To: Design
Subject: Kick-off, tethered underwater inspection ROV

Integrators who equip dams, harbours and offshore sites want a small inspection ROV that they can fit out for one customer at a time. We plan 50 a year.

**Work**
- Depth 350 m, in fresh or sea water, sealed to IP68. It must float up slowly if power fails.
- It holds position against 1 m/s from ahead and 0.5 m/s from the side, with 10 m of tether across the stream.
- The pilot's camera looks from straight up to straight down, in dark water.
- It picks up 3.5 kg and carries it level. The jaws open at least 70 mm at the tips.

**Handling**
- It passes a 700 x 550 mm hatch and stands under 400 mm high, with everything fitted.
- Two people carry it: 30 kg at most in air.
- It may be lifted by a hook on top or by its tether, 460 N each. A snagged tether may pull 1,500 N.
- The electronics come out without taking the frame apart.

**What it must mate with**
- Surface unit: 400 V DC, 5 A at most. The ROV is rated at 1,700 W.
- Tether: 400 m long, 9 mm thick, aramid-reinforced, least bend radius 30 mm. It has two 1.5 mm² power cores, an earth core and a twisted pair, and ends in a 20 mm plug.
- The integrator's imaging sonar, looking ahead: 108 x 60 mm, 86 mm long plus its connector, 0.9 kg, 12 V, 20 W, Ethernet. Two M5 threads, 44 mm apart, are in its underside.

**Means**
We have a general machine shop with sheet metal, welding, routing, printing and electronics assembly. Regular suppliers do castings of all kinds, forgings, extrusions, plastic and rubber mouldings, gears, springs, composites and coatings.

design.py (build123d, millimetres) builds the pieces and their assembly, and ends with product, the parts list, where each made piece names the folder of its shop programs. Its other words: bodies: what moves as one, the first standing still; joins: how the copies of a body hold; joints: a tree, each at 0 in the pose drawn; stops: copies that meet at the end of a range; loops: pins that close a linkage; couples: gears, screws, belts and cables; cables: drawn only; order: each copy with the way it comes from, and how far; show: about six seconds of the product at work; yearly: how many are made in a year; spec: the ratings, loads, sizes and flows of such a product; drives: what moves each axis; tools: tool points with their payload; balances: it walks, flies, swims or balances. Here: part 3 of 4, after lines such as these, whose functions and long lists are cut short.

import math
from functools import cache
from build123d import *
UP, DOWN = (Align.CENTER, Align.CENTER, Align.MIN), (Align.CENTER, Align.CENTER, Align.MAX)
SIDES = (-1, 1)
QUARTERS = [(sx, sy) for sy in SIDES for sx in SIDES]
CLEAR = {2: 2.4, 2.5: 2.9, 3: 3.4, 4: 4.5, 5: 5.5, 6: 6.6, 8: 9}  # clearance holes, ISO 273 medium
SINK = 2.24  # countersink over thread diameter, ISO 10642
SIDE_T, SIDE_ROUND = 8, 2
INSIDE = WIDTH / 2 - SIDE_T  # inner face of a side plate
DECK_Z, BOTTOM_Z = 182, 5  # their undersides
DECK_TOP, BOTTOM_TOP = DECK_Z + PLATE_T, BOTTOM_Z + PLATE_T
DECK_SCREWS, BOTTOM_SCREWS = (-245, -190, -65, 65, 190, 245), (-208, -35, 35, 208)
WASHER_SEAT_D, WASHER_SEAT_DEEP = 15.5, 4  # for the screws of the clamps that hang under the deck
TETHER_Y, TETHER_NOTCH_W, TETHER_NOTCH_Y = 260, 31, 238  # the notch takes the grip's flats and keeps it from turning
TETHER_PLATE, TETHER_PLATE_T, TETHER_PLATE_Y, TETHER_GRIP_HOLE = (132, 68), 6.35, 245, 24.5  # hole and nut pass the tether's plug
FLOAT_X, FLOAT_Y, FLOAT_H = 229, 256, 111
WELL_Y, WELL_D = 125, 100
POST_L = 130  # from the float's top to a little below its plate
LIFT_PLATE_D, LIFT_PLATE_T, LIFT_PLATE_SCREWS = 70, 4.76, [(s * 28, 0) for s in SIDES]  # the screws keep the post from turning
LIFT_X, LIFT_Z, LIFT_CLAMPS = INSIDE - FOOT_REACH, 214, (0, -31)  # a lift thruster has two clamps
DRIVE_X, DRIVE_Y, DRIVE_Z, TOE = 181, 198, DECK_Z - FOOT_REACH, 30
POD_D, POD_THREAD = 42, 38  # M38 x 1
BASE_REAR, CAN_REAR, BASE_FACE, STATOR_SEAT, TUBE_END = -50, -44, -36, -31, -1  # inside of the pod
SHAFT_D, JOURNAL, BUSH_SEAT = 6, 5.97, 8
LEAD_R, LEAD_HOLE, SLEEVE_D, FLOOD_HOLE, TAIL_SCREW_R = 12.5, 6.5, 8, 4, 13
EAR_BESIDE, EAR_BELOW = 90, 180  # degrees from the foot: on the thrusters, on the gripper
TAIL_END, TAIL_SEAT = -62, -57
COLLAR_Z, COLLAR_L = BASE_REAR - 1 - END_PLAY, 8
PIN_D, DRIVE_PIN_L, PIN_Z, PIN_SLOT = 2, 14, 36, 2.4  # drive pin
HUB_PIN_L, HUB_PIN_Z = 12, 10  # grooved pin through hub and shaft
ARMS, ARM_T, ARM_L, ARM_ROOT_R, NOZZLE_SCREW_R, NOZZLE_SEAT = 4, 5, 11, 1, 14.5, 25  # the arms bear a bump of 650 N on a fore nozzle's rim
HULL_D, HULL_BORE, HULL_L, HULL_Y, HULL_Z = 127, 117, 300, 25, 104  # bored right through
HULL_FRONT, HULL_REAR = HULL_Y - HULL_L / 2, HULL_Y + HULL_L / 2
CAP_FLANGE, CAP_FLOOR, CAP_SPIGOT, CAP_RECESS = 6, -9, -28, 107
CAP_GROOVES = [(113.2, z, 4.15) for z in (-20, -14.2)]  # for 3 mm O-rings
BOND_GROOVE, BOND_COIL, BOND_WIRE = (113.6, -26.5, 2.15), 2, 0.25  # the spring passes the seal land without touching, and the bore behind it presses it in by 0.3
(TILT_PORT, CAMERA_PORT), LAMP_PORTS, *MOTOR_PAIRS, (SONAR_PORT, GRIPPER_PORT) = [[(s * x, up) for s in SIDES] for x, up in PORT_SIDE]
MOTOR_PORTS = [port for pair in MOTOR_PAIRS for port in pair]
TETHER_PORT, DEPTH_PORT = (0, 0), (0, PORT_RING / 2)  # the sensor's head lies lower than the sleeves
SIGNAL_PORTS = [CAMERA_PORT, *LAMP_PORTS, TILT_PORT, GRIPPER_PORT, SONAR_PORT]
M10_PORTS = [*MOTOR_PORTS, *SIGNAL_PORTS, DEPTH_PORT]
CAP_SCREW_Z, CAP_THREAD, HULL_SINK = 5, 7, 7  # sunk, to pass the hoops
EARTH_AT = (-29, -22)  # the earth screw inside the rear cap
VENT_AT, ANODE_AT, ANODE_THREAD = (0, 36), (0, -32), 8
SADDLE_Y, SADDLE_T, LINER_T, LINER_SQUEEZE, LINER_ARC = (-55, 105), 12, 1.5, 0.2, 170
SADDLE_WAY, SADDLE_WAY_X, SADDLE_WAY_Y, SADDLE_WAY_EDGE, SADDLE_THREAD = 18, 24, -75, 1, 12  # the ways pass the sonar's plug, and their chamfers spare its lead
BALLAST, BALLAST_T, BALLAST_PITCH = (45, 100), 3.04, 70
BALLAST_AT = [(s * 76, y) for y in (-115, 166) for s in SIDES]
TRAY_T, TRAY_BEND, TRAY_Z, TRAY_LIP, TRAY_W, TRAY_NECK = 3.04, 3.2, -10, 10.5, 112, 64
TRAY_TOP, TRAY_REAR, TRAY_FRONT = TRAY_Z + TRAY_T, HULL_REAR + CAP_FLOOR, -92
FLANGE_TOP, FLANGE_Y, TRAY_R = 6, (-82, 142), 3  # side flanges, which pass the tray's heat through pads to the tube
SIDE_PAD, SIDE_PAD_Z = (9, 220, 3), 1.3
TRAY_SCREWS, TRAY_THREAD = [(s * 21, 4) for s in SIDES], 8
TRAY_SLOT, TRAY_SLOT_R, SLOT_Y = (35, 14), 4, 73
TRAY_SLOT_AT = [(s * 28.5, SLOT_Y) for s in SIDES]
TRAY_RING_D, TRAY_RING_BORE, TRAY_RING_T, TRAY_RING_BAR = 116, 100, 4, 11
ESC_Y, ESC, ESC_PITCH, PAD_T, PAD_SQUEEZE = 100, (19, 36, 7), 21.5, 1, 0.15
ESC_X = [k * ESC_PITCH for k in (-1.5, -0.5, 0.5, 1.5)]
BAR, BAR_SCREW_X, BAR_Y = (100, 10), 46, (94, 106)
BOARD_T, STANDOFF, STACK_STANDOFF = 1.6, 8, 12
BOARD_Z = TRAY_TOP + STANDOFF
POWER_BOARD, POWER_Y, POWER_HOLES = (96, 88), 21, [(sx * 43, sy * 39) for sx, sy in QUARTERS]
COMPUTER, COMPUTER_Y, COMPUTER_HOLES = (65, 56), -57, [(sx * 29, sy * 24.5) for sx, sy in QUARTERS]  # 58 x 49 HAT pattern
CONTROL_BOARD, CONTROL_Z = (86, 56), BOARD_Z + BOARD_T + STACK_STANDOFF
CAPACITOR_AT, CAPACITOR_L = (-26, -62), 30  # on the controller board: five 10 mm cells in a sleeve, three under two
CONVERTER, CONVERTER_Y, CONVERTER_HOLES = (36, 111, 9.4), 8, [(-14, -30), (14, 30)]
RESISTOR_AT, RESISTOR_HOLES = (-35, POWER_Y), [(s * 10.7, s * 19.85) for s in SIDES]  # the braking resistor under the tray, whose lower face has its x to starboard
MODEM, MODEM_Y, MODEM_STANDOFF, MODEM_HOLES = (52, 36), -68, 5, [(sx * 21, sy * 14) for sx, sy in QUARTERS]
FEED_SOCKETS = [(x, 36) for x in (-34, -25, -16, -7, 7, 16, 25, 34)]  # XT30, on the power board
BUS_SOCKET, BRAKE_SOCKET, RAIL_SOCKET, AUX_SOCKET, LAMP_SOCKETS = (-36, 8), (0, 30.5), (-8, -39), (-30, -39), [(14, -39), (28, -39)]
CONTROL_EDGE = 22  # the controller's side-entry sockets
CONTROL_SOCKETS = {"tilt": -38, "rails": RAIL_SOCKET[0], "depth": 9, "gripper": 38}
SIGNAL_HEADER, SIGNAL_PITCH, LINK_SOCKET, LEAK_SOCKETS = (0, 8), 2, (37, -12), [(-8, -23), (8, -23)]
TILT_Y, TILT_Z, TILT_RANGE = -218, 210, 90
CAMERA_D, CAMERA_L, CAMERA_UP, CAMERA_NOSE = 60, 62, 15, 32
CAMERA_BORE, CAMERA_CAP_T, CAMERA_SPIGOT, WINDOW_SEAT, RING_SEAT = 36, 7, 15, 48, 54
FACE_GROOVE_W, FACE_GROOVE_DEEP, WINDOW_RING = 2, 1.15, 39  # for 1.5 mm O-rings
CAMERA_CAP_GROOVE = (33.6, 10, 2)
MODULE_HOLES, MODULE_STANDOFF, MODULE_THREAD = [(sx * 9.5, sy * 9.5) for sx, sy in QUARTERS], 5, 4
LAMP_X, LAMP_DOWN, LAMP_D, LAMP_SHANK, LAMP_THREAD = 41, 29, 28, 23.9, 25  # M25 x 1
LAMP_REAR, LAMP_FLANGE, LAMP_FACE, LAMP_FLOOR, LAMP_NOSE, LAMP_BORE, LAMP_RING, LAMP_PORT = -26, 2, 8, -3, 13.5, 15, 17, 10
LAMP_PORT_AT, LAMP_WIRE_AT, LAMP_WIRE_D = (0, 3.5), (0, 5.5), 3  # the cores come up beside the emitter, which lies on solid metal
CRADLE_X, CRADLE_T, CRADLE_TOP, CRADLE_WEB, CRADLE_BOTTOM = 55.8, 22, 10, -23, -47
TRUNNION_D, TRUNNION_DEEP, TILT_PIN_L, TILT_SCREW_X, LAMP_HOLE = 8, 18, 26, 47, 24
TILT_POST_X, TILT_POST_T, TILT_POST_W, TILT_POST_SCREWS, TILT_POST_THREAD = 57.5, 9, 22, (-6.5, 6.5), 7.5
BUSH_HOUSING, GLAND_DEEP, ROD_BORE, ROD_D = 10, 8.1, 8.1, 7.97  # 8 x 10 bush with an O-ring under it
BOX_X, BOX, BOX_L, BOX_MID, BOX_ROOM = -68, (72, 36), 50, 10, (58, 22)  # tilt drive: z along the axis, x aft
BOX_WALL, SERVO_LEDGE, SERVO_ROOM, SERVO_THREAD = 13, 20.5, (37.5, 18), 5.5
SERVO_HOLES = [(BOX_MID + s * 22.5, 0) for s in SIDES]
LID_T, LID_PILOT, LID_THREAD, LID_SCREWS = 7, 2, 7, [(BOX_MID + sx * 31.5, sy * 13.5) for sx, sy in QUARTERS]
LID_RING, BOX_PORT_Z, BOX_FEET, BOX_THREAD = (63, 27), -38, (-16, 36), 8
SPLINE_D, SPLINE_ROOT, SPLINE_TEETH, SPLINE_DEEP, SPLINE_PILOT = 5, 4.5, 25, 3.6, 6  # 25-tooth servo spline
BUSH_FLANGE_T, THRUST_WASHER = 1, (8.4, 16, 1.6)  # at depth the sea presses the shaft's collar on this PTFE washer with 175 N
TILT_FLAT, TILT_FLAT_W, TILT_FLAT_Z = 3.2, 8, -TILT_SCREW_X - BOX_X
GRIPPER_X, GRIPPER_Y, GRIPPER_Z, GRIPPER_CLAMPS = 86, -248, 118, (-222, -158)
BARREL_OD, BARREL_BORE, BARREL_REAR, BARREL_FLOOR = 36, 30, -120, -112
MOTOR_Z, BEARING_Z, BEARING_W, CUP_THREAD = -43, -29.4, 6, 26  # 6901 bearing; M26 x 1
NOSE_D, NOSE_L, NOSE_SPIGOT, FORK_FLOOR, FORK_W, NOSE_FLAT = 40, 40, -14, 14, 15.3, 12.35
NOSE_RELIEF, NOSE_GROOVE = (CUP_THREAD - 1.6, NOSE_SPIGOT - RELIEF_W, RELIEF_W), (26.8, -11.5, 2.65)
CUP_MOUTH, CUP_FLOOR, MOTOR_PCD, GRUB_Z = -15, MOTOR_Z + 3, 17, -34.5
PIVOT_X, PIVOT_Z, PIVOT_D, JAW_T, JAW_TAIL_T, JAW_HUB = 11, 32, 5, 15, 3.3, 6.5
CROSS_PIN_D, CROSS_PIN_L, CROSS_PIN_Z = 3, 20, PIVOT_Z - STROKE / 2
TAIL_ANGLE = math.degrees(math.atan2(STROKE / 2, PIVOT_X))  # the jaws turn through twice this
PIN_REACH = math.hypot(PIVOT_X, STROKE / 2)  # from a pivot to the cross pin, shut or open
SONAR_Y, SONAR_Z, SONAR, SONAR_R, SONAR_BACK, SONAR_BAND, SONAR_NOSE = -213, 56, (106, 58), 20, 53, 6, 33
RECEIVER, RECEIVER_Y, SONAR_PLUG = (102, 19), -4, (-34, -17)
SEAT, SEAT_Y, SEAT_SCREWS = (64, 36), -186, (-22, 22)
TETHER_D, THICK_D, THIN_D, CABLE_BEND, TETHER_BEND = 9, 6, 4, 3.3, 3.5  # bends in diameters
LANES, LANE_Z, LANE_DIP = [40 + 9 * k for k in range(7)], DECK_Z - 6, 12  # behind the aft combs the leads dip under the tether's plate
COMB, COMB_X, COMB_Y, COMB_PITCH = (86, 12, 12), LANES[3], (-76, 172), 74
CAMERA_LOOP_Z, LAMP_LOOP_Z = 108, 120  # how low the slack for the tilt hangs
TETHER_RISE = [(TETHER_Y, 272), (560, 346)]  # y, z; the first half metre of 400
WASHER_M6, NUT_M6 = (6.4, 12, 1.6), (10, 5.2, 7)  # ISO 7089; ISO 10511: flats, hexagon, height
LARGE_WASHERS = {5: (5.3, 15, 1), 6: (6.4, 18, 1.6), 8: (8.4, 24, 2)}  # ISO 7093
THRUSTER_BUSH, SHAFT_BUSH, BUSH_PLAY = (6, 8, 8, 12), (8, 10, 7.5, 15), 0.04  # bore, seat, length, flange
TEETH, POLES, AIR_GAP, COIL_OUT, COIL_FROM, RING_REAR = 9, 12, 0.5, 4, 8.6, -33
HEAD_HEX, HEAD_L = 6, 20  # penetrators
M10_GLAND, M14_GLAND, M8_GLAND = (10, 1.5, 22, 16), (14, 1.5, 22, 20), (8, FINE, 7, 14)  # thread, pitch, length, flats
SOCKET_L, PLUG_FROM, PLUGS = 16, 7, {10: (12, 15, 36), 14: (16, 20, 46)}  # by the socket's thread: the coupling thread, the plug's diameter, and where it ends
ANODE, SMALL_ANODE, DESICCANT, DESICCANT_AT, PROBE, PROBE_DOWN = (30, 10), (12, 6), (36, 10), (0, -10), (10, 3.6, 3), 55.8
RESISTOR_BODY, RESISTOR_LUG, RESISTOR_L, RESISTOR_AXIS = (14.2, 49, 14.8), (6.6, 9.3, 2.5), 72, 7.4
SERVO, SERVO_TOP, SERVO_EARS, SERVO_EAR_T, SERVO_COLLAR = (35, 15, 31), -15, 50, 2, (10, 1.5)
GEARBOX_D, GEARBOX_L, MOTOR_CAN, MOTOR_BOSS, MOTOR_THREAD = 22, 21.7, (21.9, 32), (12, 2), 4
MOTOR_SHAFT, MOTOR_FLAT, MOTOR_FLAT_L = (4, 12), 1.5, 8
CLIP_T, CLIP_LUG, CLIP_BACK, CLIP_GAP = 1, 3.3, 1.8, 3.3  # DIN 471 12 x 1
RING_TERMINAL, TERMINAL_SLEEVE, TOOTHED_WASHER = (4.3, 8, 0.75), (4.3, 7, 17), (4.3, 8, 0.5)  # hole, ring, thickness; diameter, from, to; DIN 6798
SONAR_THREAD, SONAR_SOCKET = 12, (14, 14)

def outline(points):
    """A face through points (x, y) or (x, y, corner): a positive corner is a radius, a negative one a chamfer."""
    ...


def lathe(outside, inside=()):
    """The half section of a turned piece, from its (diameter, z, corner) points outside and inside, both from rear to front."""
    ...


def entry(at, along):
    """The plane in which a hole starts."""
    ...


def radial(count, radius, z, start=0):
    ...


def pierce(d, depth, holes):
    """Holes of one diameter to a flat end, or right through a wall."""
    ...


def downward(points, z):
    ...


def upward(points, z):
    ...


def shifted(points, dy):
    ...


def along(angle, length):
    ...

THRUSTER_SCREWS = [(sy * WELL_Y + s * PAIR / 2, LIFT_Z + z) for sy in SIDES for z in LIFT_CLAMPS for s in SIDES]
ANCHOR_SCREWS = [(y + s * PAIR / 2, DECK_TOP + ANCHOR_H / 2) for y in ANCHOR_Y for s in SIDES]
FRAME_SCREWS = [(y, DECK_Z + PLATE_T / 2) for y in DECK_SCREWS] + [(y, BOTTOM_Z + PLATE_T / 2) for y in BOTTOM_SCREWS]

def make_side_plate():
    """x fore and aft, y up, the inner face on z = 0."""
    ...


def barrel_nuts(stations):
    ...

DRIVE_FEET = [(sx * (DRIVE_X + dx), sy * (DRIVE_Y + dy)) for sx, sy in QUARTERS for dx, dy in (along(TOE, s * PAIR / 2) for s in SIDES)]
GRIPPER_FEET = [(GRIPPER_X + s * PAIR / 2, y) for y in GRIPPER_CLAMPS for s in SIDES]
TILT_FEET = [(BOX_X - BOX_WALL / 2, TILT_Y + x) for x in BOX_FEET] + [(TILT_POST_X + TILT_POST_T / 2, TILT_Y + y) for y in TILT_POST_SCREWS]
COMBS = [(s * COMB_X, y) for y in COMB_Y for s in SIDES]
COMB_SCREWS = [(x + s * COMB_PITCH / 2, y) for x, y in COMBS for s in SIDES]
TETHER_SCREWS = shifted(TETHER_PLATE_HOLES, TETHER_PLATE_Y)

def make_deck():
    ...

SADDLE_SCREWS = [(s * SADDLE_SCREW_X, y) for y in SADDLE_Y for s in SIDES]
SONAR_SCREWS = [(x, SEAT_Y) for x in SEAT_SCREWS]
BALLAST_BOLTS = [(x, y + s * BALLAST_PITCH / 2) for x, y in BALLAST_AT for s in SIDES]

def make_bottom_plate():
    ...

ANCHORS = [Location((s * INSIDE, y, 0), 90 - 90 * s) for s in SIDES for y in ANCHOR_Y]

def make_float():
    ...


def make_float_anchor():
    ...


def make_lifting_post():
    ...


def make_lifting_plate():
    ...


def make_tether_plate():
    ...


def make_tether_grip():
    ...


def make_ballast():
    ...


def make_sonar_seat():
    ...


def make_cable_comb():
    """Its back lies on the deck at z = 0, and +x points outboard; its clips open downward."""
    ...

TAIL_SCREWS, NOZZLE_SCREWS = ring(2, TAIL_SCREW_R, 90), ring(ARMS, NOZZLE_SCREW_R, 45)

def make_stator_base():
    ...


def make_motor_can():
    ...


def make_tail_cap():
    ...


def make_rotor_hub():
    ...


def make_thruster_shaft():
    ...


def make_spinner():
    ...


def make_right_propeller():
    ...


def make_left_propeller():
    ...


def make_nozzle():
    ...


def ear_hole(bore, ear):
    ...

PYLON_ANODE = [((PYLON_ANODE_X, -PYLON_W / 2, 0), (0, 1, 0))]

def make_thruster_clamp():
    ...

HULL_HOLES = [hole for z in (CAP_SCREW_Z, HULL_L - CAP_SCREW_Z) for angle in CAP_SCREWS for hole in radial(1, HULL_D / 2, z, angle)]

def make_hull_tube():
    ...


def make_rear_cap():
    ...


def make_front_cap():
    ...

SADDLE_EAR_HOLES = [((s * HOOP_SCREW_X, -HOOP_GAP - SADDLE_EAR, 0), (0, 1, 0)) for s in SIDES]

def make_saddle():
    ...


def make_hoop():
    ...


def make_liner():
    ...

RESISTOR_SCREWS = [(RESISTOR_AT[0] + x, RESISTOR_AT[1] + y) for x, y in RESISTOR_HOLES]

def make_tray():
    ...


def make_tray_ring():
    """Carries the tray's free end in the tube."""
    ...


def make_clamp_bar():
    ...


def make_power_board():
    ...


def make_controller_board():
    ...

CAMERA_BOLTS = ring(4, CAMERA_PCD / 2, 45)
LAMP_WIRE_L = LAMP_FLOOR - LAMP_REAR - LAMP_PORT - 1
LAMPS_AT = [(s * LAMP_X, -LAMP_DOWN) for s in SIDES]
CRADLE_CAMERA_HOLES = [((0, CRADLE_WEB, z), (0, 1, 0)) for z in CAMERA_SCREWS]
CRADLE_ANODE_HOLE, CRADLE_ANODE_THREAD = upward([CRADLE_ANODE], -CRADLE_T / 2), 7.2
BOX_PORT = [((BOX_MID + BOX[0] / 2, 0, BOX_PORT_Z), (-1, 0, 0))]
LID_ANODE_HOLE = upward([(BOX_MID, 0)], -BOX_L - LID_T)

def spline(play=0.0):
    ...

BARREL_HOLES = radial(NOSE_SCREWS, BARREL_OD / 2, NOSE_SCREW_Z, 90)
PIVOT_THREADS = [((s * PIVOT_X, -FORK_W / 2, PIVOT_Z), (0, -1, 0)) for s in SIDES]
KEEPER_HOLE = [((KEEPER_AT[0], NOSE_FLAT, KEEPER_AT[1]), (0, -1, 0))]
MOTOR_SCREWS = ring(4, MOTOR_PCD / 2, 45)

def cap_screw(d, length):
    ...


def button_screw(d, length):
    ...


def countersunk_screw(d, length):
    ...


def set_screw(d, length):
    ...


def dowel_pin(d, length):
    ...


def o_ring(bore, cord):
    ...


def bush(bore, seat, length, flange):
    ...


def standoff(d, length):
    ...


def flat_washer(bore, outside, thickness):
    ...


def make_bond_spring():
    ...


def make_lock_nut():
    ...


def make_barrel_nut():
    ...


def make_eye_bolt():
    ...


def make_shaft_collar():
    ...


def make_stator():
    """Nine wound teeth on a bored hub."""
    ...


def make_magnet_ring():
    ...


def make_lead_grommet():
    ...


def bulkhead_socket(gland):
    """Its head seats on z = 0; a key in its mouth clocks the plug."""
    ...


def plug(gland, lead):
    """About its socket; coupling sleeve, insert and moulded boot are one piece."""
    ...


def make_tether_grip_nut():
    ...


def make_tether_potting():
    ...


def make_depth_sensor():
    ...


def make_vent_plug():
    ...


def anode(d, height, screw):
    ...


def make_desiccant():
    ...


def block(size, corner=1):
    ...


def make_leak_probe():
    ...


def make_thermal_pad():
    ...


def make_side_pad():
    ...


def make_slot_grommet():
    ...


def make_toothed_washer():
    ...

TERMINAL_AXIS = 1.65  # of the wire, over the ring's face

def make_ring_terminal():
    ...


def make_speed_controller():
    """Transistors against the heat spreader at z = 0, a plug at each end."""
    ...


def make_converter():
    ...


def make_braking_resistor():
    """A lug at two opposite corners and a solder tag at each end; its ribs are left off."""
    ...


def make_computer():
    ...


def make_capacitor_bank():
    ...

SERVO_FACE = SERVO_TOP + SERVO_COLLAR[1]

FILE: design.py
def make_servo_case():
    with BuildPart() as case:
        with Locations((BOX_MID, 0, SERVO_TOP - SERVO[2])):
            add(block(SERVO, 3))
        with Locations((BOX_MID, 0, -SERVO_LEDGE - SERVO_EAR_T)):
            add(block((SERVO_EARS, SERVO[1] - 3, SERVO_EAR_T), 3))
        with Locations((0, 0, SERVO_TOP)):
            Cylinder(SERVO_COLLAR[0] / 2, SERVO_COLLAR[1], align=UP)
        pierce(CLEAR[2.5], SERVO_EAR_T, downward(SERVO_HOLES, -SERVO_LEDGE))
        pierce(SPLINE_D + 0.2, 4, downward([(0, 0)], SERVO_FACE))
    return case.part


def make_servo_output():
    with BuildPart() as output:
        extrude(Plane.XY.offset(SERVO_FACE) * outline(spline(0.02)), SPLINE_DEEP + 0.1)
        with Locations((0, 0, SERVO_FACE)):
            Cylinder(SPLINE_D / 2, 3.9, align=DOWN)
    return output.part


def make_lid_seal():
    with BuildPart() as seal:
        with BuildSketch(mode=Mode.PRIVATE) as oval:
            SlotOverall(*LID_RING)
        path = oval.sketch.wire()
        with BuildSketch(Plane(path @ 0, z_dir=path % 0)):
            Circle(1.5 / 2)
        sweep(path=path)
    return seal.part


def make_gearbox():
    boss, height = MOTOR_BOSS
    with BuildPart() as box:
        revolve(lathe([(GEARBOX_D, -GEARBOX_L, -0.4), (GEARBOX_D, 0, -0.4), (boss, 0), (boss, height)]), Axis.Z)
        pierce(2.5, MOTOR_THREAD, downward(MOTOR_SCREWS, 0))
        pierce(MOTOR_SHAFT[0] + 0.2, MOTOR_THREAD + height, downward([(0, 0)], height))
    return box.part


def make_gripper_motor():
    d, length = MOTOR_CAN
    end = -GEARBOX_L - length
    with BuildPart() as motor:
        revolve(lathe([(7, end - 2), (7, end), (d, end, 0.7), (d, -GEARBOX_L)]), Axis.Z)
        with Locations(*[(s * d / 3, 0, end) for s in SIDES]):  # terminals
            Box(0.5, 2, 6, align=DOWN)
    return motor.part


def make_gearbox_shaft():
    d, length = MOTOR_SHAFT
    with BuildPart() as shaft:
        revolve(lathe([(d, -MOTOR_THREAD), (d, length, -0.4)]), Axis.Z)
        with Locations((MOTOR_FLAT, 0, length)):
            Box(d, d, MOTOR_FLAT_L, align=(Align.MIN, Align.CENTER, Align.MAX), mode=Mode.SUBTRACT)
    return shaft.part


SONAR_HOLES = [((x, -SONAR[1] / 2, SONAR_Y - SEAT_Y), (0, 1, 0)) for x in SEAT_SCREWS]


def make_sonar_body():
    with BuildPart() as body:
        with BuildSketch(Plane.XY.offset(-SONAR_BACK)):
            RectangleRounded(*SONAR, SONAR_R)
        extrude(amount=SONAR_BACK - SONAR_BAND / 2)
        fillet(body.edges().group_by(Axis.Z)[0], 4)
        with Locations((*SONAR_PLUG, -SONAR_BACK)):
            Cylinder(SONAR_SOCKET[0] / 2, SONAR_SOCKET[1], align=DOWN)
        pierce(5, SONAR_THREAD, SONAR_HOLES)
    return body.part


def make_sonar_flange():
    with BuildPart() as flange:
        with BuildSketch():
            RectangleRounded(SONAR[0] + 2, SONAR[1] + 2, SONAR_R + 1)
        extrude(amount=SONAR_BAND / 2, both=True)
        fillet(flange.edges().filter_by(Plane.XY), 0.8)
    return flange.part


def make_sonar_head():
    with BuildPart() as head:
        with BuildSketch(Plane.XY.offset(SONAR_BAND / 2)):
            RectangleRounded(*SONAR, SONAR_R)
        with BuildSketch(Plane((0, RECEIVER_Y, SONAR_NOSE - 3))):
            RectangleRounded(RECEIVER[0] + 2, RECEIVER[1] + 6, RECEIVER[1] / 2 + 1)
        loft()
        with BuildSketch(Plane((0, RECEIVER_Y, SONAR_NOSE - 3))):
            SlotOverall(*[v - 6 for v in RECEIVER])
        extrude(amount=2)
    return head.part


def make_sonar_bezel():
    with BuildPart() as bezel:
        with BuildSketch(Plane((0, RECEIVER_Y, SONAR_NOSE - 3))):
            SlotOverall(*RECEIVER)
            SlotOverall(*[v - 6 for v in RECEIVER], mode=Mode.SUBTRACT)
        extrude(amount=3)
        fillet(bezel.edges().group_by(Axis.Z)[-1], 1)
    return bezel.part


# ================================================================ where each copy stands
def frame(origin, z_dir=(0, 0, 1), x_dir=None):
    return Plane(origin, x_dir=x_dir, z_dir=z_dir).location


def within(frames, *places):
    return [parent * place for parent in frames for place in places]


def seated(holes, above=0):
    """Places for screws whose heads lie that far above the starts of the holes."""
    return [entry(Vector(at) - Vector(way) * above, way).location for at, way in holes]


def raised(z):
    return Location((0, 0, z))


def facing_back(z):
    return frame((0, 0, z), (0, 0, -1), (1, 0, 0))


X, Y, Z, FORWARD = (1, 0, 0), (0, 1, 0), (0, 0, 1), (0, -1, 0)
SIDE_PLATES = [frame((s * INSIDE, 0, 0), (s, 0, 0), (0, s, 0)) for s in SIDES]
DECK, BOTTOM = [raised(DECK_Z)], [raised(BOTTOM_Z)]
DRIVES = [frame((sx * DRIVE_X, sy * DRIVE_Y, DRIVE_Z), (-sx * along(TOE, 1)[1], sy * along(TOE, 1)[0], 0), Z) for sx, sy in QUARTERS]
LIFTS = [frame((sx * LIFT_X, sy * WELL_Y, LIFT_Z), Z, (sx, 0, 0)) for sy, sx in QUARTERS]
THRUSTERS = DRIVES + LIFTS
LIFT_HOLDERS = within(LIFTS, raised(LIFT_CLAMPS[1]))
THRUSTER_HOLDERS = THRUSTERS + LIFT_HOLDERS
HANDS = [sx * sy for sx, sy in QUARTERS] * 2  # neighbours turn against each other
HULL = [raised(HULL_Z)]
TUBE = [frame((0, HULL_FRONT, HULL_Z), Y, (-1, 0, 0))]
REAR_CAP, FRONT_CAP = [frame((0, HULL_REAR, HULL_Z), Y, (-1, 0, 0))], [frame((0, HULL_FRONT, HULL_Z), FORWARD, X)]
SADDLES = [frame((0, y, HULL_Z), FORWARD, X) for y in SADDLE_Y]
CRADLE = [frame((0, TILT_Y, TILT_Z), FORWARD, X)]
CAMERA = within(CRADLE, Location((0, CAMERA_UP, CAMERA_NOSE - CAMERA_L)))
LAMPS = within(CRADLE, *[Location((x, y, CRADLE_T / 2)) for x, y in LAMPS_AT])
TILT_BOX, TILT_POST = [frame((BOX_X, TILT_Y, TILT_Z), X, Y)], [frame((TILT_POST_X, TILT_Y, TILT_Z), X, Y)]
GRIPPER = [frame((GRIPPER_X, GRIPPER_Y, GRIPPER_Z), FORWARD, X)]
GRIPPER_MOTOR = within(GRIPPER, raised(MOTOR_Z))
GRIPPER_HOLDERS = [frame((GRIPPER_X, y, GRIPPER_Z), FORWARD, Z) for y in GRIPPER_CLAMPS]
JAWS_AT = within(GRIPPER, *[frame((s * PIVOT_X, 0, PIVOT_Z), (0, -s, 0), (s, 0, 0)) for s in SIDES])
SONAR_AT = [frame((0, SONAR_Y, SONAR_Z), FORWARD, X)]
TRAY_RING = within(HULL, frame((0, TRAY_FRONT, 0), FORWARD, X))
TRAY_FACES = within(HULL, raised(TRAY_TOP), frame((0, 0, TRAY_Z), (0, 0, -1), (-1, 0, 0)))  # upper and lower, each with z outward
UNDER_TRAY = TRAY_FACES[1:]
ESC_TOP, BALLAST_TOP = PAD_T - PAD_SQUEEZE + ESC[2], BOTTOM_TOP + BALLAST_T


def ports(points, z=CAP_FLANGE, way=1):
    """On the rear cap, by their places to port and up from the hull's axis."""
    return [frame((x, HULL_REAR + z, HULL_Z + up), (0, way, 0), X) for x, up in points]


EARTH = ports([EARTH_AT], CAP_FLOOR, -1)
EARTH_TERMINAL = EARTH[0] * raised(TOOTHED_WASHER[2])
VENT = within(FRONT_CAP, Location((*VENT_AT, CAP_FLANGE)))
LAMP_GLANDS = within(LAMPS, Location(LAMP_PORT_AT) * facing_back(LAMP_REAR))
SMALL_GLANDS = within(CAMERA, facing_back(0)) + LAMP_GLANDS + within(TILT_BOX, *seated(BOX_PORT)) + within(GRIPPER, facing_back(BARREL_REAR))
SMALL_ANODES = within(THRUSTER_HOLDERS + GRIPPER_HOLDERS, *seated(PYLON_ANODE)) + within(CRADLE, *seated(CRADLE_ANODE_HOLE)) + within(TILT_BOX, *seated(LID_ANODE_HOLE))
DECK_WASHERS = seated(downward(DRIVE_FEET + GRIPPER_FEET, DECK_TOP - WASHER_SEAT_DEEP))
TETHER_WASHERS = seated(downward(TETHER_SCREWS, DECK_TOP))
RING_IN_HEAD = raised(FACE_GROOVE_DEEP / 2)
COMPUTER_POSTS = shifted(COMPUTER_HOLES, COMPUTER_Y)

PLACES = {
    "Deck": DECK,
    "Bottom plate": BOTTOM,
    "Side plate": SIDE_PLATES,
    "Frame screw": within(SIDE_PLATES, *seated(downward(FRAME_SCREWS, SIDE_T))),
    "Barrel nut": [Location((x, y, z)) for stations, z in ((DECK_SCREWS, DECK_TOP), (BOTTOM_SCREWS, BOTTOM_TOP)) for x, y in barrel_nuts(stations)],
    "Side screw": within(SIDE_PLATES, *seated(downward(THRUSTER_SCREWS + ANCHOR_SCREWS, SIDE_T))),
    "Float": [raised(DECK_TOP)],
    "Float anchor": within([raised(DECK_TOP)], *ANCHORS),
    "Lifting post": [raised(DECK_TOP + FLOAT_H - POST_L)],
    "Lifting plate": [raised(DECK_Z - LIFT_PLATE_T)],
    "Lifting screw": seated(upward(LIFT_PLATE_SCREWS, DECK_Z - LIFT_PLATE_T)),
    "Eye washer": [raised(DECK_TOP + FLOAT_H)],
    "Eye bolt": [raised(DECK_TOP + FLOAT_H + LARGE_WASHERS[8][2])],
    "Deck washer": DECK_WASHERS,
    "Deck screw": within(DECK_WASHERS, raised(LARGE_WASHERS[5][2])),
    "Cable comb": [Location((x, y, DECK_Z), 180 * (x < 0)) for x, y in COMBS],
    "Comb screw": seated(upward(COMB_SCREWS, DECK_Z - COMB[2])),
    "Tether plate": [Location((0, TETHER_PLATE_Y, DECK_Z - TETHER_PLATE_T))],
    "Tether washer": TETHER_WASHERS,
    "Tether screw": within(TETHER_WASHERS, raised(LARGE_WASHERS[6][2])),
    **dict.fromkeys(["Tether grip", "Tether potting"], [Location((0, TETHER_Y, DECK_Z))]),
    "Tether grip nut": [frame((0, TETHER_Y, DECK_Z - TETHER_PLATE_T), (0, 0, -1), X)],
    "Ballast": [Location((x, y, BOTTOM_TOP)) for x, y in BALLAST_AT],
    "Ballast screw": seated(upward(BALLAST_BOLTS, BOTTOM_Z)),
    "Washer": [Location((x, y, BALLAST_TOP)) for x, y in BALLAST_BOLTS],
    "Lock nut": [Location((x, y, BALLAST_TOP + WASHER_M6[2])) for x, y in BALLAST_BOLTS],
    "Sonar seat": [Location((0, SEAT_Y, BOTTOM_TOP))],
    "Sonar screw": seated(upward(SONAR_SCREWS, BOTTOM_Z)),
    **dict.fromkeys(["Sonar body", "Sonar flange", "Sonar head", "Sonar bezel"], SONAR_AT),

    **dict.fromkeys(["Stator base", "Stator", "Thruster shaft", "Rotor hub", "Magnet ring", "Motor can", "Tail cap", "Nozzle", "Spinner"], THRUSTERS),
    "Thruster clamp": THRUSTER_HOLDERS,
    "Right propeller": [place for place, hand in zip(THRUSTERS, HANDS) if hand > 0],
    "Left propeller": [place for place, hand in zip(THRUSTERS, HANDS) if hand < 0],
    "Thruster bush": within(THRUSTERS, raised(TUBE_END), facing_back(BASE_REAR)),
    "Lead grommet": within(THRUSTERS, Location((-LEAD_R, 0))),
    "Shaft collar": within(THRUSTERS, raised(COLLAR_Z)),
    "Collar screw": within(THRUSTERS, *seated(radial(1, JOURNAL / 2, COLLAR_Z - COLLAR_L / 2), 3)),
    "Drive pin": within(THRUSTERS, frame((-DRIVE_PIN_L / 2, 0, PIN_Z), X, Y)),
    "Hub pin": within(THRUSTERS, frame((-HUB_PIN_L / 2, 0, HUB_PIN_Z), X, Y)),
    "Tail screw": within(THRUSTERS, *seated(upward(TAIL_SCREWS, TAIL_SEAT))),
    "Nozzle screw": within(THRUSTERS, *seated(downward(NOZZLE_SCREWS, NOZZLE_SEAT))),
    "Clamp screw": within(THRUSTER_HOLDERS, *seated(ear_hole(POD_D, EAR_BESIDE))),
    "Small anode": SMALL_ANODES,
    "Small anode screw": within(SMALL_ANODES[:-1], raised(SMALL_ANODE[1])),
    "Lid anode screw": within(SMALL_ANODES[-1:], raised(SMALL_ANODE[1])),

    "Hull tube": TUBE,
    "Rear cap": REAR_CAP,
    "Front cap": FRONT_CAP,
    "Hull seal": within(REAR_CAP + FRONT_CAP, *[raised(z + width / 2) for _, z, width in CAP_GROOVES]),
    "Bond spring": within(REAR_CAP + FRONT_CAP, raised(BOND_GROOVE[1] + BOND_GROOVE[2] / 2)),
    "Hull screw": within(TUBE, *seated(HULL_HOLES, (3 * SINK - HULL_SINK) / 2)),
    **dict.fromkeys(["Motor socket", "Motor plug"], ports(MOTOR_PORTS)),
    **dict.fromkeys(["Signal socket", "Signal plug"], ports(SIGNAL_PORTS)),
    **dict.fromkeys(["Tether socket", "Tether plug"], ports([TETHER_PORT])),
    "Depth sensor": ports([DEPTH_PORT]),
    "Vent plug": VENT,
    "Port seal": within(ports(M10_PORTS) + VENT, RING_IN_HEAD),
    "Tether seal": within(ports([TETHER_PORT]), RING_IN_HEAD),
    "Anode": within(FRONT_CAP, Location((*ANODE_AT, CAP_FLANGE))),
    "Anode screw": within(FRONT_CAP, Location((*ANODE_AT, CAP_FLANGE + ANODE[1]))),
    "Desiccant": within(FRONT_CAP, Location(DESICCANT_AT) * facing_back(CAP_FLOOR)),
    "Saddle": SADDLES,
    "Hoop": SADDLES,
    "Liner": within(SADDLES, Rotation(0, 0, 180), Location()),
    "Saddle screw": seated(upward(SADDLE_SCREWS, BOTTOM_Z)),
    "Hoop screw": within(SADDLES, *seated(SADDLE_EAR_HOLES)),

    "Tray": HULL,
    "Tray screw": within(HULL, *seated([((x, TRAY_REAR - TRAY_T, z), Y) for x, z in TRAY_SCREWS])),
    "Side pad": within(HULL, *[frame((s * TRAY_W / 2, sum(FLANGE_Y) / 2, SIDE_PAD_Z), (s, 0, 0), Z) for s in SIDES]),
    "Slot grommet": within(HULL, *[Location((x, y, TRAY_Z)) for x, y in TRAY_SLOT_AT]),
    "Toothed washer": EARTH,
    "Earth terminal": [EARTH_TERMINAL],
    "Earth screw": within(EARTH, raised(TOOTHED_WASHER[2] + RING_TERMINAL[2])),
    "Tray ring": TRAY_RING,
    "Tray ring screw": within(TRAY_RING, *seated(downward(TRAY_SCREWS, TRAY_RING_T))),
    "Leak probe": within(TRAY_RING, Location((0, -PROBE_DOWN)) * facing_back(0)) + within(REAR_CAP, Location((0, -PROBE_DOWN)) * facing_back(CAP_SPIGOT)),
    "Thermal pad": within(TRAY_FACES, *[Location((x, ESC_Y)) for x in ESC_X]),
    "Speed controller": within(TRAY_FACES, *[Location((x, ESC_Y, PAD_T - PAD_SQUEEZE)) for x in ESC_X]),
    "Clamp bar": [face * Location((0, y, ESC_TOP)) for face, y in zip(TRAY_FACES, BAR_Y)],
    "Bar screw": [face * Location((s * BAR_SCREW_X, y, ESC_TOP + TRAY_T)) for face, y in zip(TRAY_FACES, BAR_Y) for s in SIDES],
    "Converter": within(UNDER_TRAY, Location((0, CONVERTER_Y))),
    "Converter screw": within(UNDER_TRAY, *seated(downward(shifted(CONVERTER_HOLES, CONVERTER_Y), CONVERTER[2]))),
    "Braking resistor": within(UNDER_TRAY, Location(RESISTOR_AT)),
    "Resistor screw": within(UNDER_TRAY, *seated(downward(RESISTOR_SCREWS, RESISTOR_LUG[2]))),
    "Power board": within(HULL, Location((0, POWER_Y, BOARD_Z))),
    "Power standoff": within(HULL, *seated(downward(shifted(POWER_HOLES, POWER_Y), TRAY_TOP))),
    "Power board screw": within(HULL, *seated(downward(shifted(POWER_HOLES, POWER_Y), BOARD_Z + BOARD_T))),
    "Computer": within(HULL, Location((0, COMPUTER_Y, BOARD_Z))),
    "Computer standoff": within(HULL, *seated(downward(COMPUTER_POSTS, TRAY_TOP))),
    "Stack standoff": within(HULL, *seated(downward(COMPUTER_POSTS, BOARD_Z + BOARD_T))),
    "Controller board": within(HULL, Location((0, COMPUTER_Y, CONTROL_Z))),
    "Capacitor bank": within(HULL, Location((*CAPACITOR_AT, CONTROL_Z + BOARD_T))),
    "Modem": within(UNDER_TRAY, Location((0, MODEM_Y, MODEM_STANDOFF))),
    "Modem standoff": within(UNDER_TRAY, *seated(downward(shifted(MODEM_HOLES, MODEM_Y), 0))),
    "Board screw": within(HULL, *seated(downward(COMPUTER_POSTS, CONTROL_Z + BOARD_T))) + within(UNDER_TRAY, *seated(downward(shifted(MODEM_HOLES, MODEM_Y), MODEM_STANDOFF + BOARD_T))),

    "Small penetrator": SMALL_GLANDS,
    "Small port seal": within(SMALL_GLANDS, RING_IN_HEAD),
    **dict.fromkeys(["Camera tube", "Camera cap", "Camera window", "Camera ring"], CAMERA),
    "Camera cap seal": within(CAMERA, raised(CAMERA_CAP_GROOVE[1] + CAMERA_CAP_GROOVE[2] / 2)),
    "Window seal": within(CAMERA, raised(WINDOW_SEAT - FACE_GROOVE_DEEP / 2)),
    "Camera screw": within(CAMERA, *seated(downward(CAMERA_BOLTS, CAMERA_L) + upward(CAMERA_BOLTS, 0))),
    "Module standoff": within(CAMERA, *seated(downward(MODULE_HOLES, CAMERA_SPIGOT))),
    "Camera module": within(CAMERA, raised(CAMERA_SPIGOT + MODULE_STANDOFF)),
    "Module screw": within(CAMERA, *seated(downward(MODULE_HOLES, CAMERA_SPIGOT + MODULE_STANDOFF + BOARD_T))),
    **dict.fromkeys(["Lamp body", "Reflector", "Lamp window", "Lamp bezel"], LAMPS),
    "LED module": within(LAMPS, raised(LAMP_FLOOR)),
    "Lamp seal": within(LAMPS, raised(LAMP_FACE - FACE_GROOVE_DEEP / 2)),
    "Cradle": CRADLE,
    "Camera foot screw": within(CRADLE, *seated(CRADLE_CAMERA_HOLES)),
    "Cradle set screw": within(CRADLE, *seated([((x, y - LAMP_SHANK / 2, 0), Y) for x, y in LAMPS_AT] +
                                               [((s * TILT_SCREW_X, y, 0), FORWARD) for s, y in zip(SIDES, (TILT_FLAT, TRUNNION_D / 2))], 6)),
    "Tilt pin": within(TILT_POST, raised(TILT_POST_T - TILT_PIN_L)),
    "Tilt post": TILT_POST,
    **dict.fromkeys(["Tilt box", "Tilt shaft", "Servo case", "Servo output", "Tilt lid"], TILT_BOX),
    "Shaft bush": within(TILT_POST, facing_back(0)) + TILT_BOX + within(GRIPPER, raised(FORK_FLOOR)),
    "Thrust washer": within(TILT_BOX, raised(BUSH_FLANGE_T)),
    "Shaft seal": within(TILT_BOX + within(GRIPPER, raised(FORK_FLOOR)), raised((BUSH_FLANGE_T - SHAFT_BUSH[2] - GLAND_DEEP) / 2)),
    "Servo screw": within(TILT_BOX, *seated(upward(SERVO_HOLES, -SERVO_LEDGE - SERVO_EAR_T))),
    "Lid seal": within(TILT_BOX, Location((BOX_MID, 0, FACE_GROOVE_DEEP / 2 - BOX_L))),
    "Lid screw": within(TILT_BOX, *seated(upward(LID_SCREWS, -BOX_L - LID_T))),
    "Tilt foot screw": seated(upward(TILT_FEET, DECK_Z)),

    **dict.fromkeys(["Gripper barrel", "Gripper nose", "Motor cup", "Drive nut", "Push rod"], GRIPPER),
    **dict.fromkeys(["Gearbox", "Gripper motor", "Gearbox shaft"], GRIPPER_MOTOR),
    "Gearbox screw": within(GRIPPER, *seated(downward(MOTOR_SCREWS, CUP_FLOOR))),
    **dict.fromkeys(["Bearing inner ring", "Bearing outer ring"], within(GRIPPER, raised(BEARING_Z))),
    "Circlip": within(GRIPPER, raised(BEARING_Z - CLIP_T)),
    "Nut set screw": within(GRIPPER, *seated(radial(1, MOTOR_FLAT, GRUB_Z), 4)),
    "Nose seal": within(GRIPPER, raised(NOSE_GROOVE[1] + NOSE_GROOVE[2] / 2)),
    "Barrel screw": within(GRIPPER, *seated(BARREL_HOLES)),
    **dict.fromkeys(["Jaw", "Jaw pad"], JAWS_AT),
    "Slipper": within(JAWS_AT, Location((*along(180 + TAIL_ANGLE, PIN_REACH), -JAW_T / 2), TAIL_ANGLE)),
    "Jaw pivot": within(GRIPPER, *seated(PIVOT_THREADS)),
    "Cross pin": within(GRIPPER, frame((0, -JAW_T / 2, CROSS_PIN_Z), Y, X)),
    "Rod set screw": within(GRIPPER, *seated(downward([(0, 0)], CROSS_PIN_Z + CROSS_PIN_D / 2), 4)),
    "Keeper pin": within(GRIPPER, *[frame(at, way, X) for at, way in KEEPER_HOLE]),
    "Gripper clamp": GRIPPER_HOLDERS,
    "Gripper clamp screw": within(GRIPPER_HOLDERS, *seated(ear_hole(BARREL_OD, EAR_BELOW))),
}


def placed(name, piece):
    return [place * piece for place in PLACES[name]]


# ================================================================ cables
def mark(body, at, way):
    return [body, [round(v, 2) for v in at], [round(v, 3) for v in way]]


def cable(d, finish, corners, swinging=(), bend=CABLE_BEND):
    """Straight runs and round bends on the frame; before them, the points that swing with the cradle."""
    points = [Vector(p) for p in corners]
    runs = [(b - a).normalized() for a, b in zip(points, points[1:])]
    marks = [(points[0], runs[0])]
    for corner, come, go in zip(points[1:], runs, runs[1:]):
        half, radius = math.radians(come.get_angle(go)) / 2, bend * d
        reach, sag = radius * math.tan(half), radius / math.cos(half) - radius
        middle = [(corner + (go - come).normalized() * sag, (come + go).normalized())] if half > 0.3 else []
        marks += [(corner - come * reach, come), *middle, (corner + go * reach, go)]
    marks.append((points[-1], runs[-1]))
    return {"d": d, "finish": finish, "through": [mark("cradle", at, Y) for at in swinging] + [mark("frame", *m) for m in marks]}


def point(place, x, y, z):
    return tuple((place * Location((x, y, z))).position)


def in_hull(*corners):
    return [(x, y, z + HULL_Z) for x, y, z in corners]


PORT_OUT, TETHER_OUT, PORT_IN = [HULL_REAR + CAP_FLANGE + z for z in (PLUGS[10][2], PLUGS[14][2], -M10_GLAND[2])]
ESC_FRONT, ESC_REAR = ESC_Y - ESC[1] / 2, ESC_Y + ESC[1] / 2
ESC_Z = {1: TRAY_TOP + PAD_T + ESC[2] / 2, -1: TRAY_Z - PAD_T - ESC[2] / 2}  # above and below the tray
POWER_TOP, CONTROL_TOP, MODEM_FACE = BOARD_Z + BOARD_T, CONTROL_Z + BOARD_T, TRAY_Z - MODEM_STANDOFF - BOARD_T
PLUG_Y, PLUG_Z, NECK_Y = COMPUTER_Y + CONTROL_EDGE, CONTROL_TOP + 2.5, TRAY_FRONT + 4.5
TERMINAL_Z, TERMINAL_Y = TRAY_Z - CONVERTER[2] + 3, CONVERTER[1] / 2 - 8
BLACK, RED, WHITE = "black rubber", "red rubber", "white plastic"


def on_power(socket, z):
    return socket[0], socket[1] + POWER_Y, z


def to_port(lane, port, loop, bow=None):
    """Aft along a lane, round a loop and into its plug; a lead to a low port bows out round the ring at that height."""
    x, up = port
    bowed = [] if bow is None else [(lane - math.copysign(10, lane), PORT_OUT + loop, bow)]
    return [(lane, COMB_Y[1] + COMB[1], LANE_Z), (lane, PORT_OUT + loop, LANE_Z - LANE_DIP), *in_hull(*bowed, (x, PORT_OUT + loop, up), (x, PORT_OUT, up))]


def from_port(port, reach=10):
    """A socket's pigtail, straight into the hull."""
    return in_hull((port[0], PORT_IN, port[1]), (port[0], PORT_IN - reach, port[1]))


def to_controller(socket):
    return in_hull((CONTROL_SOCKETS[socket], PLUG_Y + 22, PLUG_Z), (CONTROL_SOCKETS[socket], PLUG_Y, PLUG_Z))


def motor_leads(k):
    place, lift = THRUSTERS[k], k >= len(DRIVES)
    sx, sy = (int(math.copysign(1, v)) for v in tuple(place.position)[:2])
    n = 2 * (sy < 0) + lift  # lanes from inboard, ports from the top, speed controllers round the tray's edge
    lane, port, x = sx * LANES[2 + n], MOTOR_PAIRS[n][sx > 0], sx * ESC_X[(2, 3, 3, 2)[n]]
    bend = point(place, -LEAD_R, 0, TAIL_END - (22 if lift else 37))
    y, z = bend[1:]
    rise = [point(place, -LEAD_R, 0, STATOR_SEAT - COIL_OUT), bend, (lane + sx * 0.7 * (LANE_Z - z), y, z), (lane, y, LANE_Z)]
    return [cable(THICK_D, BLACK, rise + to_port(lane, port, 22, port[1] + 21 if sy < 0 else None)),
            cable(THIN_D, BLACK, from_port(port) + in_hull((x, ESC_REAR + 10, ESC_Z[sy]), (x, ESC_REAR, ESC_Z[sy])))]

def esc_leads(k):
    """Power and signal; every other pair goes down through the tray."""
    x, z = FEED_SOCKETS[k][0], ESC_Z[1 if k in (1, 3, 4, 6) else -1]
    pin, beside, header = SIGNAL_HEADER[0] + (k - 3.5) * SIGNAL_PITCH, x + math.copysign(3, x), COMPUTER_Y + SIGNAL_HEADER[1]
    return [cable(2.4, RED, in_hull(on_power(FEED_SOCKETS[k], POWER_TOP), on_power(FEED_SOCKETS[k], 24), (x, SLOT_Y, 24), (x, SLOT_Y, z), (x, ESC_FRONT, z))),
            cable(1.2, WHITE, in_hull((pin, header, CONTROL_TOP), (pin, header, 27), (pin, 30, 27), (beside, 66, 27), (beside, SLOT_Y + 4, 27), (beside, SLOT_Y + 4, z), (beside, ESC_FRONT, z)))]


def lamp_leads(k):
    s, gland = SIDES[k], LAMP_GLANDS[k]
    lane, (x, up), socket = s * LANES[1], LAMP_PORTS[k], LAMP_SOCKETS[k]
    slack = [(s * LAMP_X, -170, 160), (s * LAMP_X, -170, LAMP_LOOP_Z), (lane, -143, LAMP_LOOP_Z), (lane, -143, LANE_Z)]
    cores = [point(LAMPS[k], *LAMP_WIRE_AT, LAMP_FLOOR + BOARD_T), point(LAMPS[k], *LAMP_WIRE_AT, LAMP_FLOOR - LAMP_WIRE_L), point(gland, 0, 0, -M8_GLAND[2])]
    return [{"d": 2, "finish": RED, "through": [mark("cradle", at, Y) for at in cores]},
            cable(THIN_D, BLACK, slack + to_port(lane, (x, up), 15), [cores[-1], point(gland, 0, 0, HEAD_L)]),
            cable(2, RED, from_port((x, up), 120) + in_hull(on_power(socket, up), on_power(socket, POWER_TOP)))]


def camera_leads():
    lane, socket = LANES[0], (COMPUTER[0] / 2, COMPUTER_Y + 6, POWER_TOP + 3.5)
    slack = [(0, -153, 200), (0, -153, CAMERA_LOOP_Z), (28, -153, CAMERA_LOOP_Z), (28, -153, LANE_Z), (lane, -110, LANE_Z)]
    inside = in_hull((0, 110, 46), (0, -25, 46), (47, socket[1], 30), (47, *socket[1:]), socket)
    return [cable(THIN_D, BLACK, slack + to_port(lane, CAMERA_PORT, 15), [point(CAMERA[0], 0, 0, CAMERA_SPIGOT + MODULE_STANDOFF), point(CAMERA[0], 0, 0, -HEAD_L)]),
            cable(THIN_D, BLACK, from_port(CAMERA_PORT) + inside)]


def tilt_leads():
    """Amidships it crosses under the other leads, from the outermost lane to the innermost."""
    servo, outer, inner, low = point(TILT_BOX[0], BOX_MID + SERVO[0] / 2, 0, BOX_PORT_Z), -LANES[-1], -LANES[0], LANE_Z - 8
    way = [servo, (servo[0], -138, servo[2]), (outer, -120, LANE_Z), (outer, -50, LANE_Z), (outer, -30, low), (inner, 40, low), (inner, 70, LANE_Z)]
    return [cable(THIN_D, BLACK, way + to_port(inner, TILT_PORT, 15)),
            cable(3, BLACK, from_port(TILT_PORT) + in_hull((-50, 105, 13), (-50, 12, 13)) + to_controller("tilt"))]


def gripper_leads():
    """In the hull it comes up through the tray's slot."""
    way = [point(GRIPPER_MOTOR[0], 0, 0, -GEARBOX_L - MOTOR_CAN[1] - 2), (GRIPPER_X, -98, GRIPPER_Z), (LANES[-1], -20, LANE_Z)]
    return [cable(THIN_D, BLACK, way + to_port(LANES[-1], GRIPPER_PORT, 15, GRIPPER_PORT[1] - 8)),
            cable(3, BLACK, from_port(GRIPPER_PORT) + in_hull((42, SLOT_Y, -32), (42, SLOT_Y, 13), (50, 55, 13), (50, 12, 13)) + to_controller("gripper"))]


def brake_lead(end):
    """From a pin of its socket, through the tray's slot to the fore (-1) or the aft (1) tag of the resistor."""
    x, y, z = -RESISTOR_AT[0], RESISTOR_AT[1] + end * RESISTOR_L / 2, TRAY_Z - RESISTOR_AXIS
    pin, slot, lane, top = (BRAKE_SOCKET[0], BRAKE_SOCKET[1] - 2.5 * end), SLOT_Y - 4, x - 9.5 + 4 * end, 19 + 2 * end
    down = [on_power(pin, POWER_TOP), on_power(pin, top), (pin[0], slot - 2, top), (lane, slot, top - 7)]
    return cable(2, RED, in_hull(*down, *([(lane, slot, z), (x, y, z)] if end > 0 else [(lane, slot, z - 3), (lane, y, z - 3), (x, y, z)])))


def leak_lead(socket, *to_probe):
    x, y = socket[0], socket[1] + COMPUTER_Y
    side = math.copysign(TRAY_NECK / 2 + 4, x)
    return cable(1.2, WHITE, in_hull((x, y, CONTROL_TOP), (x, y, 26), (side, NECK_Y, 26), (side, NECK_Y, -38), *to_probe))


def earth_lead():
    """The tether's earth core."""
    start, corner = (point(EARTH_TERMINAL, TERMINAL_SLEEVE[2] + out, 0, TERMINAL_AXIS) for out in (-6, 7))
    return cable(2, "#8fc31f plastic", [start, corner, *in_hull((corner[0], PORT_IN - 12, EARTH_AT[1]), (corner[0], PORT_IN - 12, 0), (corner[0], PORT_IN, 0))])


def all_cables():
    sonar, beside, under = point(SONAR_AT[0], *SONAR_PLUG, -SONAR_BACK - SONAR_SOCKET[1]), -SADDLE_WAY_X, HULL_Z + SADDLE_WAY_Y
    down, link, modem_side, modem_plug = -41, COMPUTER_Y + LINK_SOCKET[1], -MODEM[0] / 2, (MODEM_Y + 13, MODEM_FACE - 7)
    return [
        cable(TETHER_D, "#eee84a rubber", in_hull((0, TETHER_OUT, 0), (0, TETHER_Y, 0)) + [(0, y, z) for y, z in TETHER_RISE], bend=TETHER_BEND),
        cable(5, RED, from_port(TETHER_PORT) + in_hull((0, 126, down), (0, CONVERTER_Y - TERMINAL_Y, down), (0, CONVERTER_Y - TERMINAL_Y, TERMINAL_Z))),  # its power cores
        cable(2, WHITE, from_port((5, 0)) + in_hull((8, 126, down), (8, modem_plug[0], down), (8, *modem_plug))),  # its twisted pair
        cable(5, RED, in_hull((-8, CONVERTER_Y + TERMINAL_Y, TERMINAL_Z), (-8, CONVERTER_Y + TERMINAL_Y, -35), (-42, SLOT_Y, -35), (-42, SLOT_Y, 34), on_power(BUS_SOCKET, 34), on_power(BUS_SOCKET, POWER_TOP))),
        cable(3, RED, in_hull(on_power(RAIL_SOCKET, POWER_TOP), on_power(RAIL_SOCKET, PLUG_Z), (RAIL_SOCKET[0], PLUG_Y, PLUG_Z))),
        cable(2, RED, in_hull(on_power(AUX_SOCKET, POWER_TOP), on_power(AUX_SOCKET, 11), (-48, -26, 9), (-48, NECK_Y, 9), (-48, NECK_Y, -20), (-40, MODEM_Y + 4, -20), (modem_side, MODEM_Y + 4, -20))),
        cable(2, "blue plastic", in_hull((-COMPUTER[0] / 2, COMPUTER_Y - 8, 6), (-42, COMPUTER_Y - 8, 6), (-42, NECK_Y, 6), (-42, NECK_Y, -20), (-36, MODEM_Y - 4, -20), (modem_side, MODEM_Y - 4, -20))),
        cable(2, WHITE, in_hull((LINK_SOCKET[0], link, PLUG_Z), (51, link, PLUG_Z), (51, link, POWER_TOP + 2), (COMPUTER[0] / 2, link, POWER_TOP + 2))),
        *[lead for k in range(len(THRUSTERS)) for lead in motor_leads(k)],
        *[lead for k in range(len(FEED_SOCKETS)) for lead in esc_leads(k)],
        *camera_leads(), *lamp_leads(0), *lamp_leads(1),
        *tilt_leads(), *gripper_leads(), *[brake_lead(end) for end in SIDES],
        cable(THICK_D, BLACK, [sonar, (sonar[0], -136, sonar[2]), (beside, -90, under), (beside, 130, under), (beside - 8, PORT_OUT + 22, under - 8),
                               *in_hull((SONAR_PORT[0], PORT_OUT + 22, SONAR_PORT[1]), (SONAR_PORT[0], PORT_OUT, SONAR_PORT[1]))]),
        cable(5, BLACK, from_port(SONAR_PORT) + in_hull((-9, modem_plug[0], -46), (-9, *modem_plug))),
        cable(2, WHITE, from_port(DEPTH_PORT) + in_hull((CONTROL_SOCKETS["depth"], 120, 33), (CONTROL_SOCKETS["depth"], 10, 33)) + to_controller("depth")),
        earth_lead(),
        leak_lead(LEAK_SOCKETS[0], (0, -50, -PROBE_DOWN), (0, HULL_REAR + CAP_SPIGOT - PROBE[2], -PROBE_DOWN)),
        leak_lead(LEAK_SOCKETS[1], (12, TRAY_FRONT + 1.5, 1 - PROBE_DOWN), (PROBE[0] / 2, TRAY_FRONT + 1.5, -PROBE_DOWN)),
    ]


if __name__ == "__main__":
    assembly = Compound(children=[
        *placed("Deck", make_deck()),  # Deck
        *placed("Bottom plate", make_bottom_plate()),  # Bottom plate
        *placed("Side plate", make_side_plate()),  # Side plate
        *placed("Frame screw", button_screw(5, 30)),  # Frame screw
        *placed("Barrel nut", make_barrel_nut()),  # Barrel nut
        *placed("Side screw", button_screw(5, 16)),  # Side screw
        *placed("Float", make_float()),  # Float
        *placed("Float anchor", make_float_anchor()),  # Float anchor
        *placed("Lifting post", make_lifting_post()),  # Lifting post
        *placed("Lifting plate", make_lifting_plate()),  # Lifting plate
        *placed("Lifting screw", button_screw(4, 14)),  # Lifting screw
        *placed("Eye washer", flat_washer(*LARGE_WASHERS[8])),  # Eye washer
        *placed("Eye bolt", make_eye_bolt()),  # Eye bolt
        *placed("Deck washer", flat_washer(*LARGE_WASHERS[5])),  # Deck washer
        *placed("Deck screw", button_screw(5, 16)),  # Deck screw
        *placed("Cable comb", make_cable_comb()),  # Cable comb
        *placed("Comb screw", button_screw(4, 20)),  # Comb screw
        *placed("Tether plate", make_tether_plate()),  # Tether plate
        *placed("Tether washer", flat_washer(*LARGE_WASHERS[6])),  # Tether washer
        *placed("Tether screw", button_screw(6, 18)),  # Tether screw
        *placed("Tether grip", make_tether_grip()),  # Tether grip
        *placed("Tether potting", make_tether_potting()),  # Tether potting
        *placed("Tether grip nut", make_tether_grip_nut()),  # Tether grip nut
        *placed("Ballast", make_ballast()),  # Ballast
        *placed("Ballast screw", button_screw(6, 35)),  # Ballast screw
        *placed("Washer", flat_washer(*WASHER_M6)),  # Washer
        *placed("Lock nut", make_lock_nut()),  # Lock nut
        *placed("Sonar seat", make_sonar_seat()),  # Sonar seat
        *placed("Sonar screw", button_screw(5, 30)),  # Sonar screw
        *placed("Sonar body", make_sonar_body()),  # Sonar body
        *placed("Sonar flange", make_sonar_flange()),  # Sonar flange
        *placed("Sonar head", make_sonar_head()),  # Sonar head
        *placed("Sonar bezel", make_sonar_bezel()),  # Sonar bezel
        *placed("Stator base", make_stator_base()),  # Stator base
        *placed("Thruster bush", bush(*THRUSTER_BUSH)),  # Thruster bush
        *placed("Lead grommet", make_lead_grommet()),  # Lead grommet
        *placed("Stator", make_stator()),  # Stator
        *placed("Thruster shaft", make_thruster_shaft()),  # Thruster shaft
        *placed("Rotor hub", make_rotor_hub()),  # Rotor hub
        *placed("Hub pin", dowel_pin(PIN_D, HUB_PIN_L)),  # Hub pin
        *placed("Magnet ring", make_magnet_ring()),  # Magnet ring
        *placed("Shaft collar", make_shaft_collar()),  # Shaft collar
        *placed("Collar screw", set_screw(4, 3)),  # Collar screw
        *placed("Motor can", make_motor_can()),  # Motor can
        *placed("Tail cap", make_tail_cap()),  # Tail cap
        *placed("Tail screw", cap_screw(3, 14)),  # Tail screw
        *placed("Thruster clamp", make_thruster_clamp()),  # Thruster clamp
        *placed("Clamp screw", cap_screw(4, 16)),  # Clamp screw
        *placed("Small anode", anode(*SMALL_ANODE, 4)),  # Small anode
        *placed("Small anode screw", button_screw(4, 12)),  # Small anode screw
        *placed("Lid anode screw", button_screw(4, 10)),  # Lid anode screw
        *placed("Drive pin", dowel_pin(PIN_D, DRIVE_PIN_L)),  # Drive pin
        *placed("Nozzle", make_nozzle()),  # Nozzle
        *placed("Nozzle screw", cap_screw(3, 10)),  # Nozzle screw
        *placed("Right propeller", make_right_propeller()),  # Right propeller
        *placed("Left propeller", make_left_propeller()),  # Left propeller
        *placed("Spinner", make_spinner()),  # Spinner
        *placed("Hull tube", make_hull_tube()),  # Hull tube
        *placed("Rear cap", make_rear_cap()),  # Rear cap
        *placed("Front cap", make_front_cap()),  # Front cap
        *placed("Hull seal", o_ring(113, 3)),  # Hull seal
        *placed("Bond spring", make_bond_spring()),  # Bond spring
        *placed("Hull screw", countersunk_screw(3, 10)),  # Hull screw
        *placed("Motor socket", bulkhead_socket(M10_GLAND)),  # Motor socket
        *placed("Motor plug", plug(M10_GLAND, THICK_D)),  # Motor plug
        *placed("Signal socket", bulkhead_socket(M10_GLAND)),  # Signal socket
        *placed("Signal plug", plug(M10_GLAND, THICK_D)),  # Signal plug
        *placed("Tether socket", bulkhead_socket(M14_GLAND)),  # Tether socket
        *placed("Tether plug", plug(M14_GLAND, TETHER_D)),  # Tether plug
        *placed("Depth sensor", make_depth_sensor()),  # Depth sensor
        *placed("Vent plug", make_vent_plug()),  # Vent plug
        *placed("Port seal", o_ring(11, 1.5)),  # Port seal
        *placed("Tether seal", o_ring(15, 1.5)),  # Tether seal
        *placed("Anode", anode(*ANODE, 5)),  # Anode
        *placed("Anode screw", button_screw(5, 16)),  # Anode screw
        *placed("Desiccant", make_desiccant()),  # Desiccant
        *placed("Saddle", make_saddle()),  # Saddle
        *placed("Hoop", make_hoop()),  # Hoop
        *placed("Liner", make_liner()),  # Liner
        *placed("Saddle screw", button_screw(5, 20)),  # Saddle screw
        *placed("Hoop screw", cap_screw(5, 25)),  # Hoop screw
        *placed("Tray", make_tray()),  # Tray
        *placed("Tray screw", cap_screw(4, 10)),  # Tray screw
        *placed("Side pad", make_side_pad()),  # Side pad
        *placed("Slot grommet", make_slot_grommet()),  # Slot grommet
        *placed("Toothed washer", make_toothed_washer()),  # Toothed washer
        *placed("Earth terminal", make_ring_terminal()),  # Earth terminal
        *placed("Earth screw", cap_screw(4, 6)),  # Earth screw
        *placed("Tray ring", make_tray_ring()),  # Tray ring
        *placed("Tray ring screw", cap_screw(3, 8)),  # Tray ring screw
        *placed("Leak probe", make_leak_probe()),  # Leak probe
        *placed("Thermal pad", make_thermal_pad()),  # Thermal pad
        *placed("Speed controller", make_speed_controller()),  # Speed controller
        *placed("Clamp bar", make_clamp_bar()),  # Clamp bar
        *placed("Bar screw", cap_screw(3, 14)),  # Bar screw
        *placed("Converter", make_converter()),  # Converter
        *placed("Converter screw", cap_screw(3, 14)),  # Converter screw
        *placed("Braking resistor", make_braking_resistor()),  # Braking resistor
        *placed("Resistor screw", cap_screw(3, 6)),  # Resistor screw
        *placed("Power standoff", standoff(3, STANDOFF)),  # Power standoff
        *placed("Power board", make_power_board()),  # Power board
        *placed("Power board screw", cap_screw(3, 6)),  # Power board screw
        *placed("Computer standoff", standoff(2.5, STANDOFF)),  # Computer standoff
        *placed("Computer", make_computer()),  # Computer
        *placed("Stack standoff", standoff(2.5, STACK_STANDOFF)),  # Stack standoff
        *placed("Controller board", make_controller_board()),  # Controller board
        *placed("Capacitor bank", make_capacitor_bank()),  # Capacitor bank
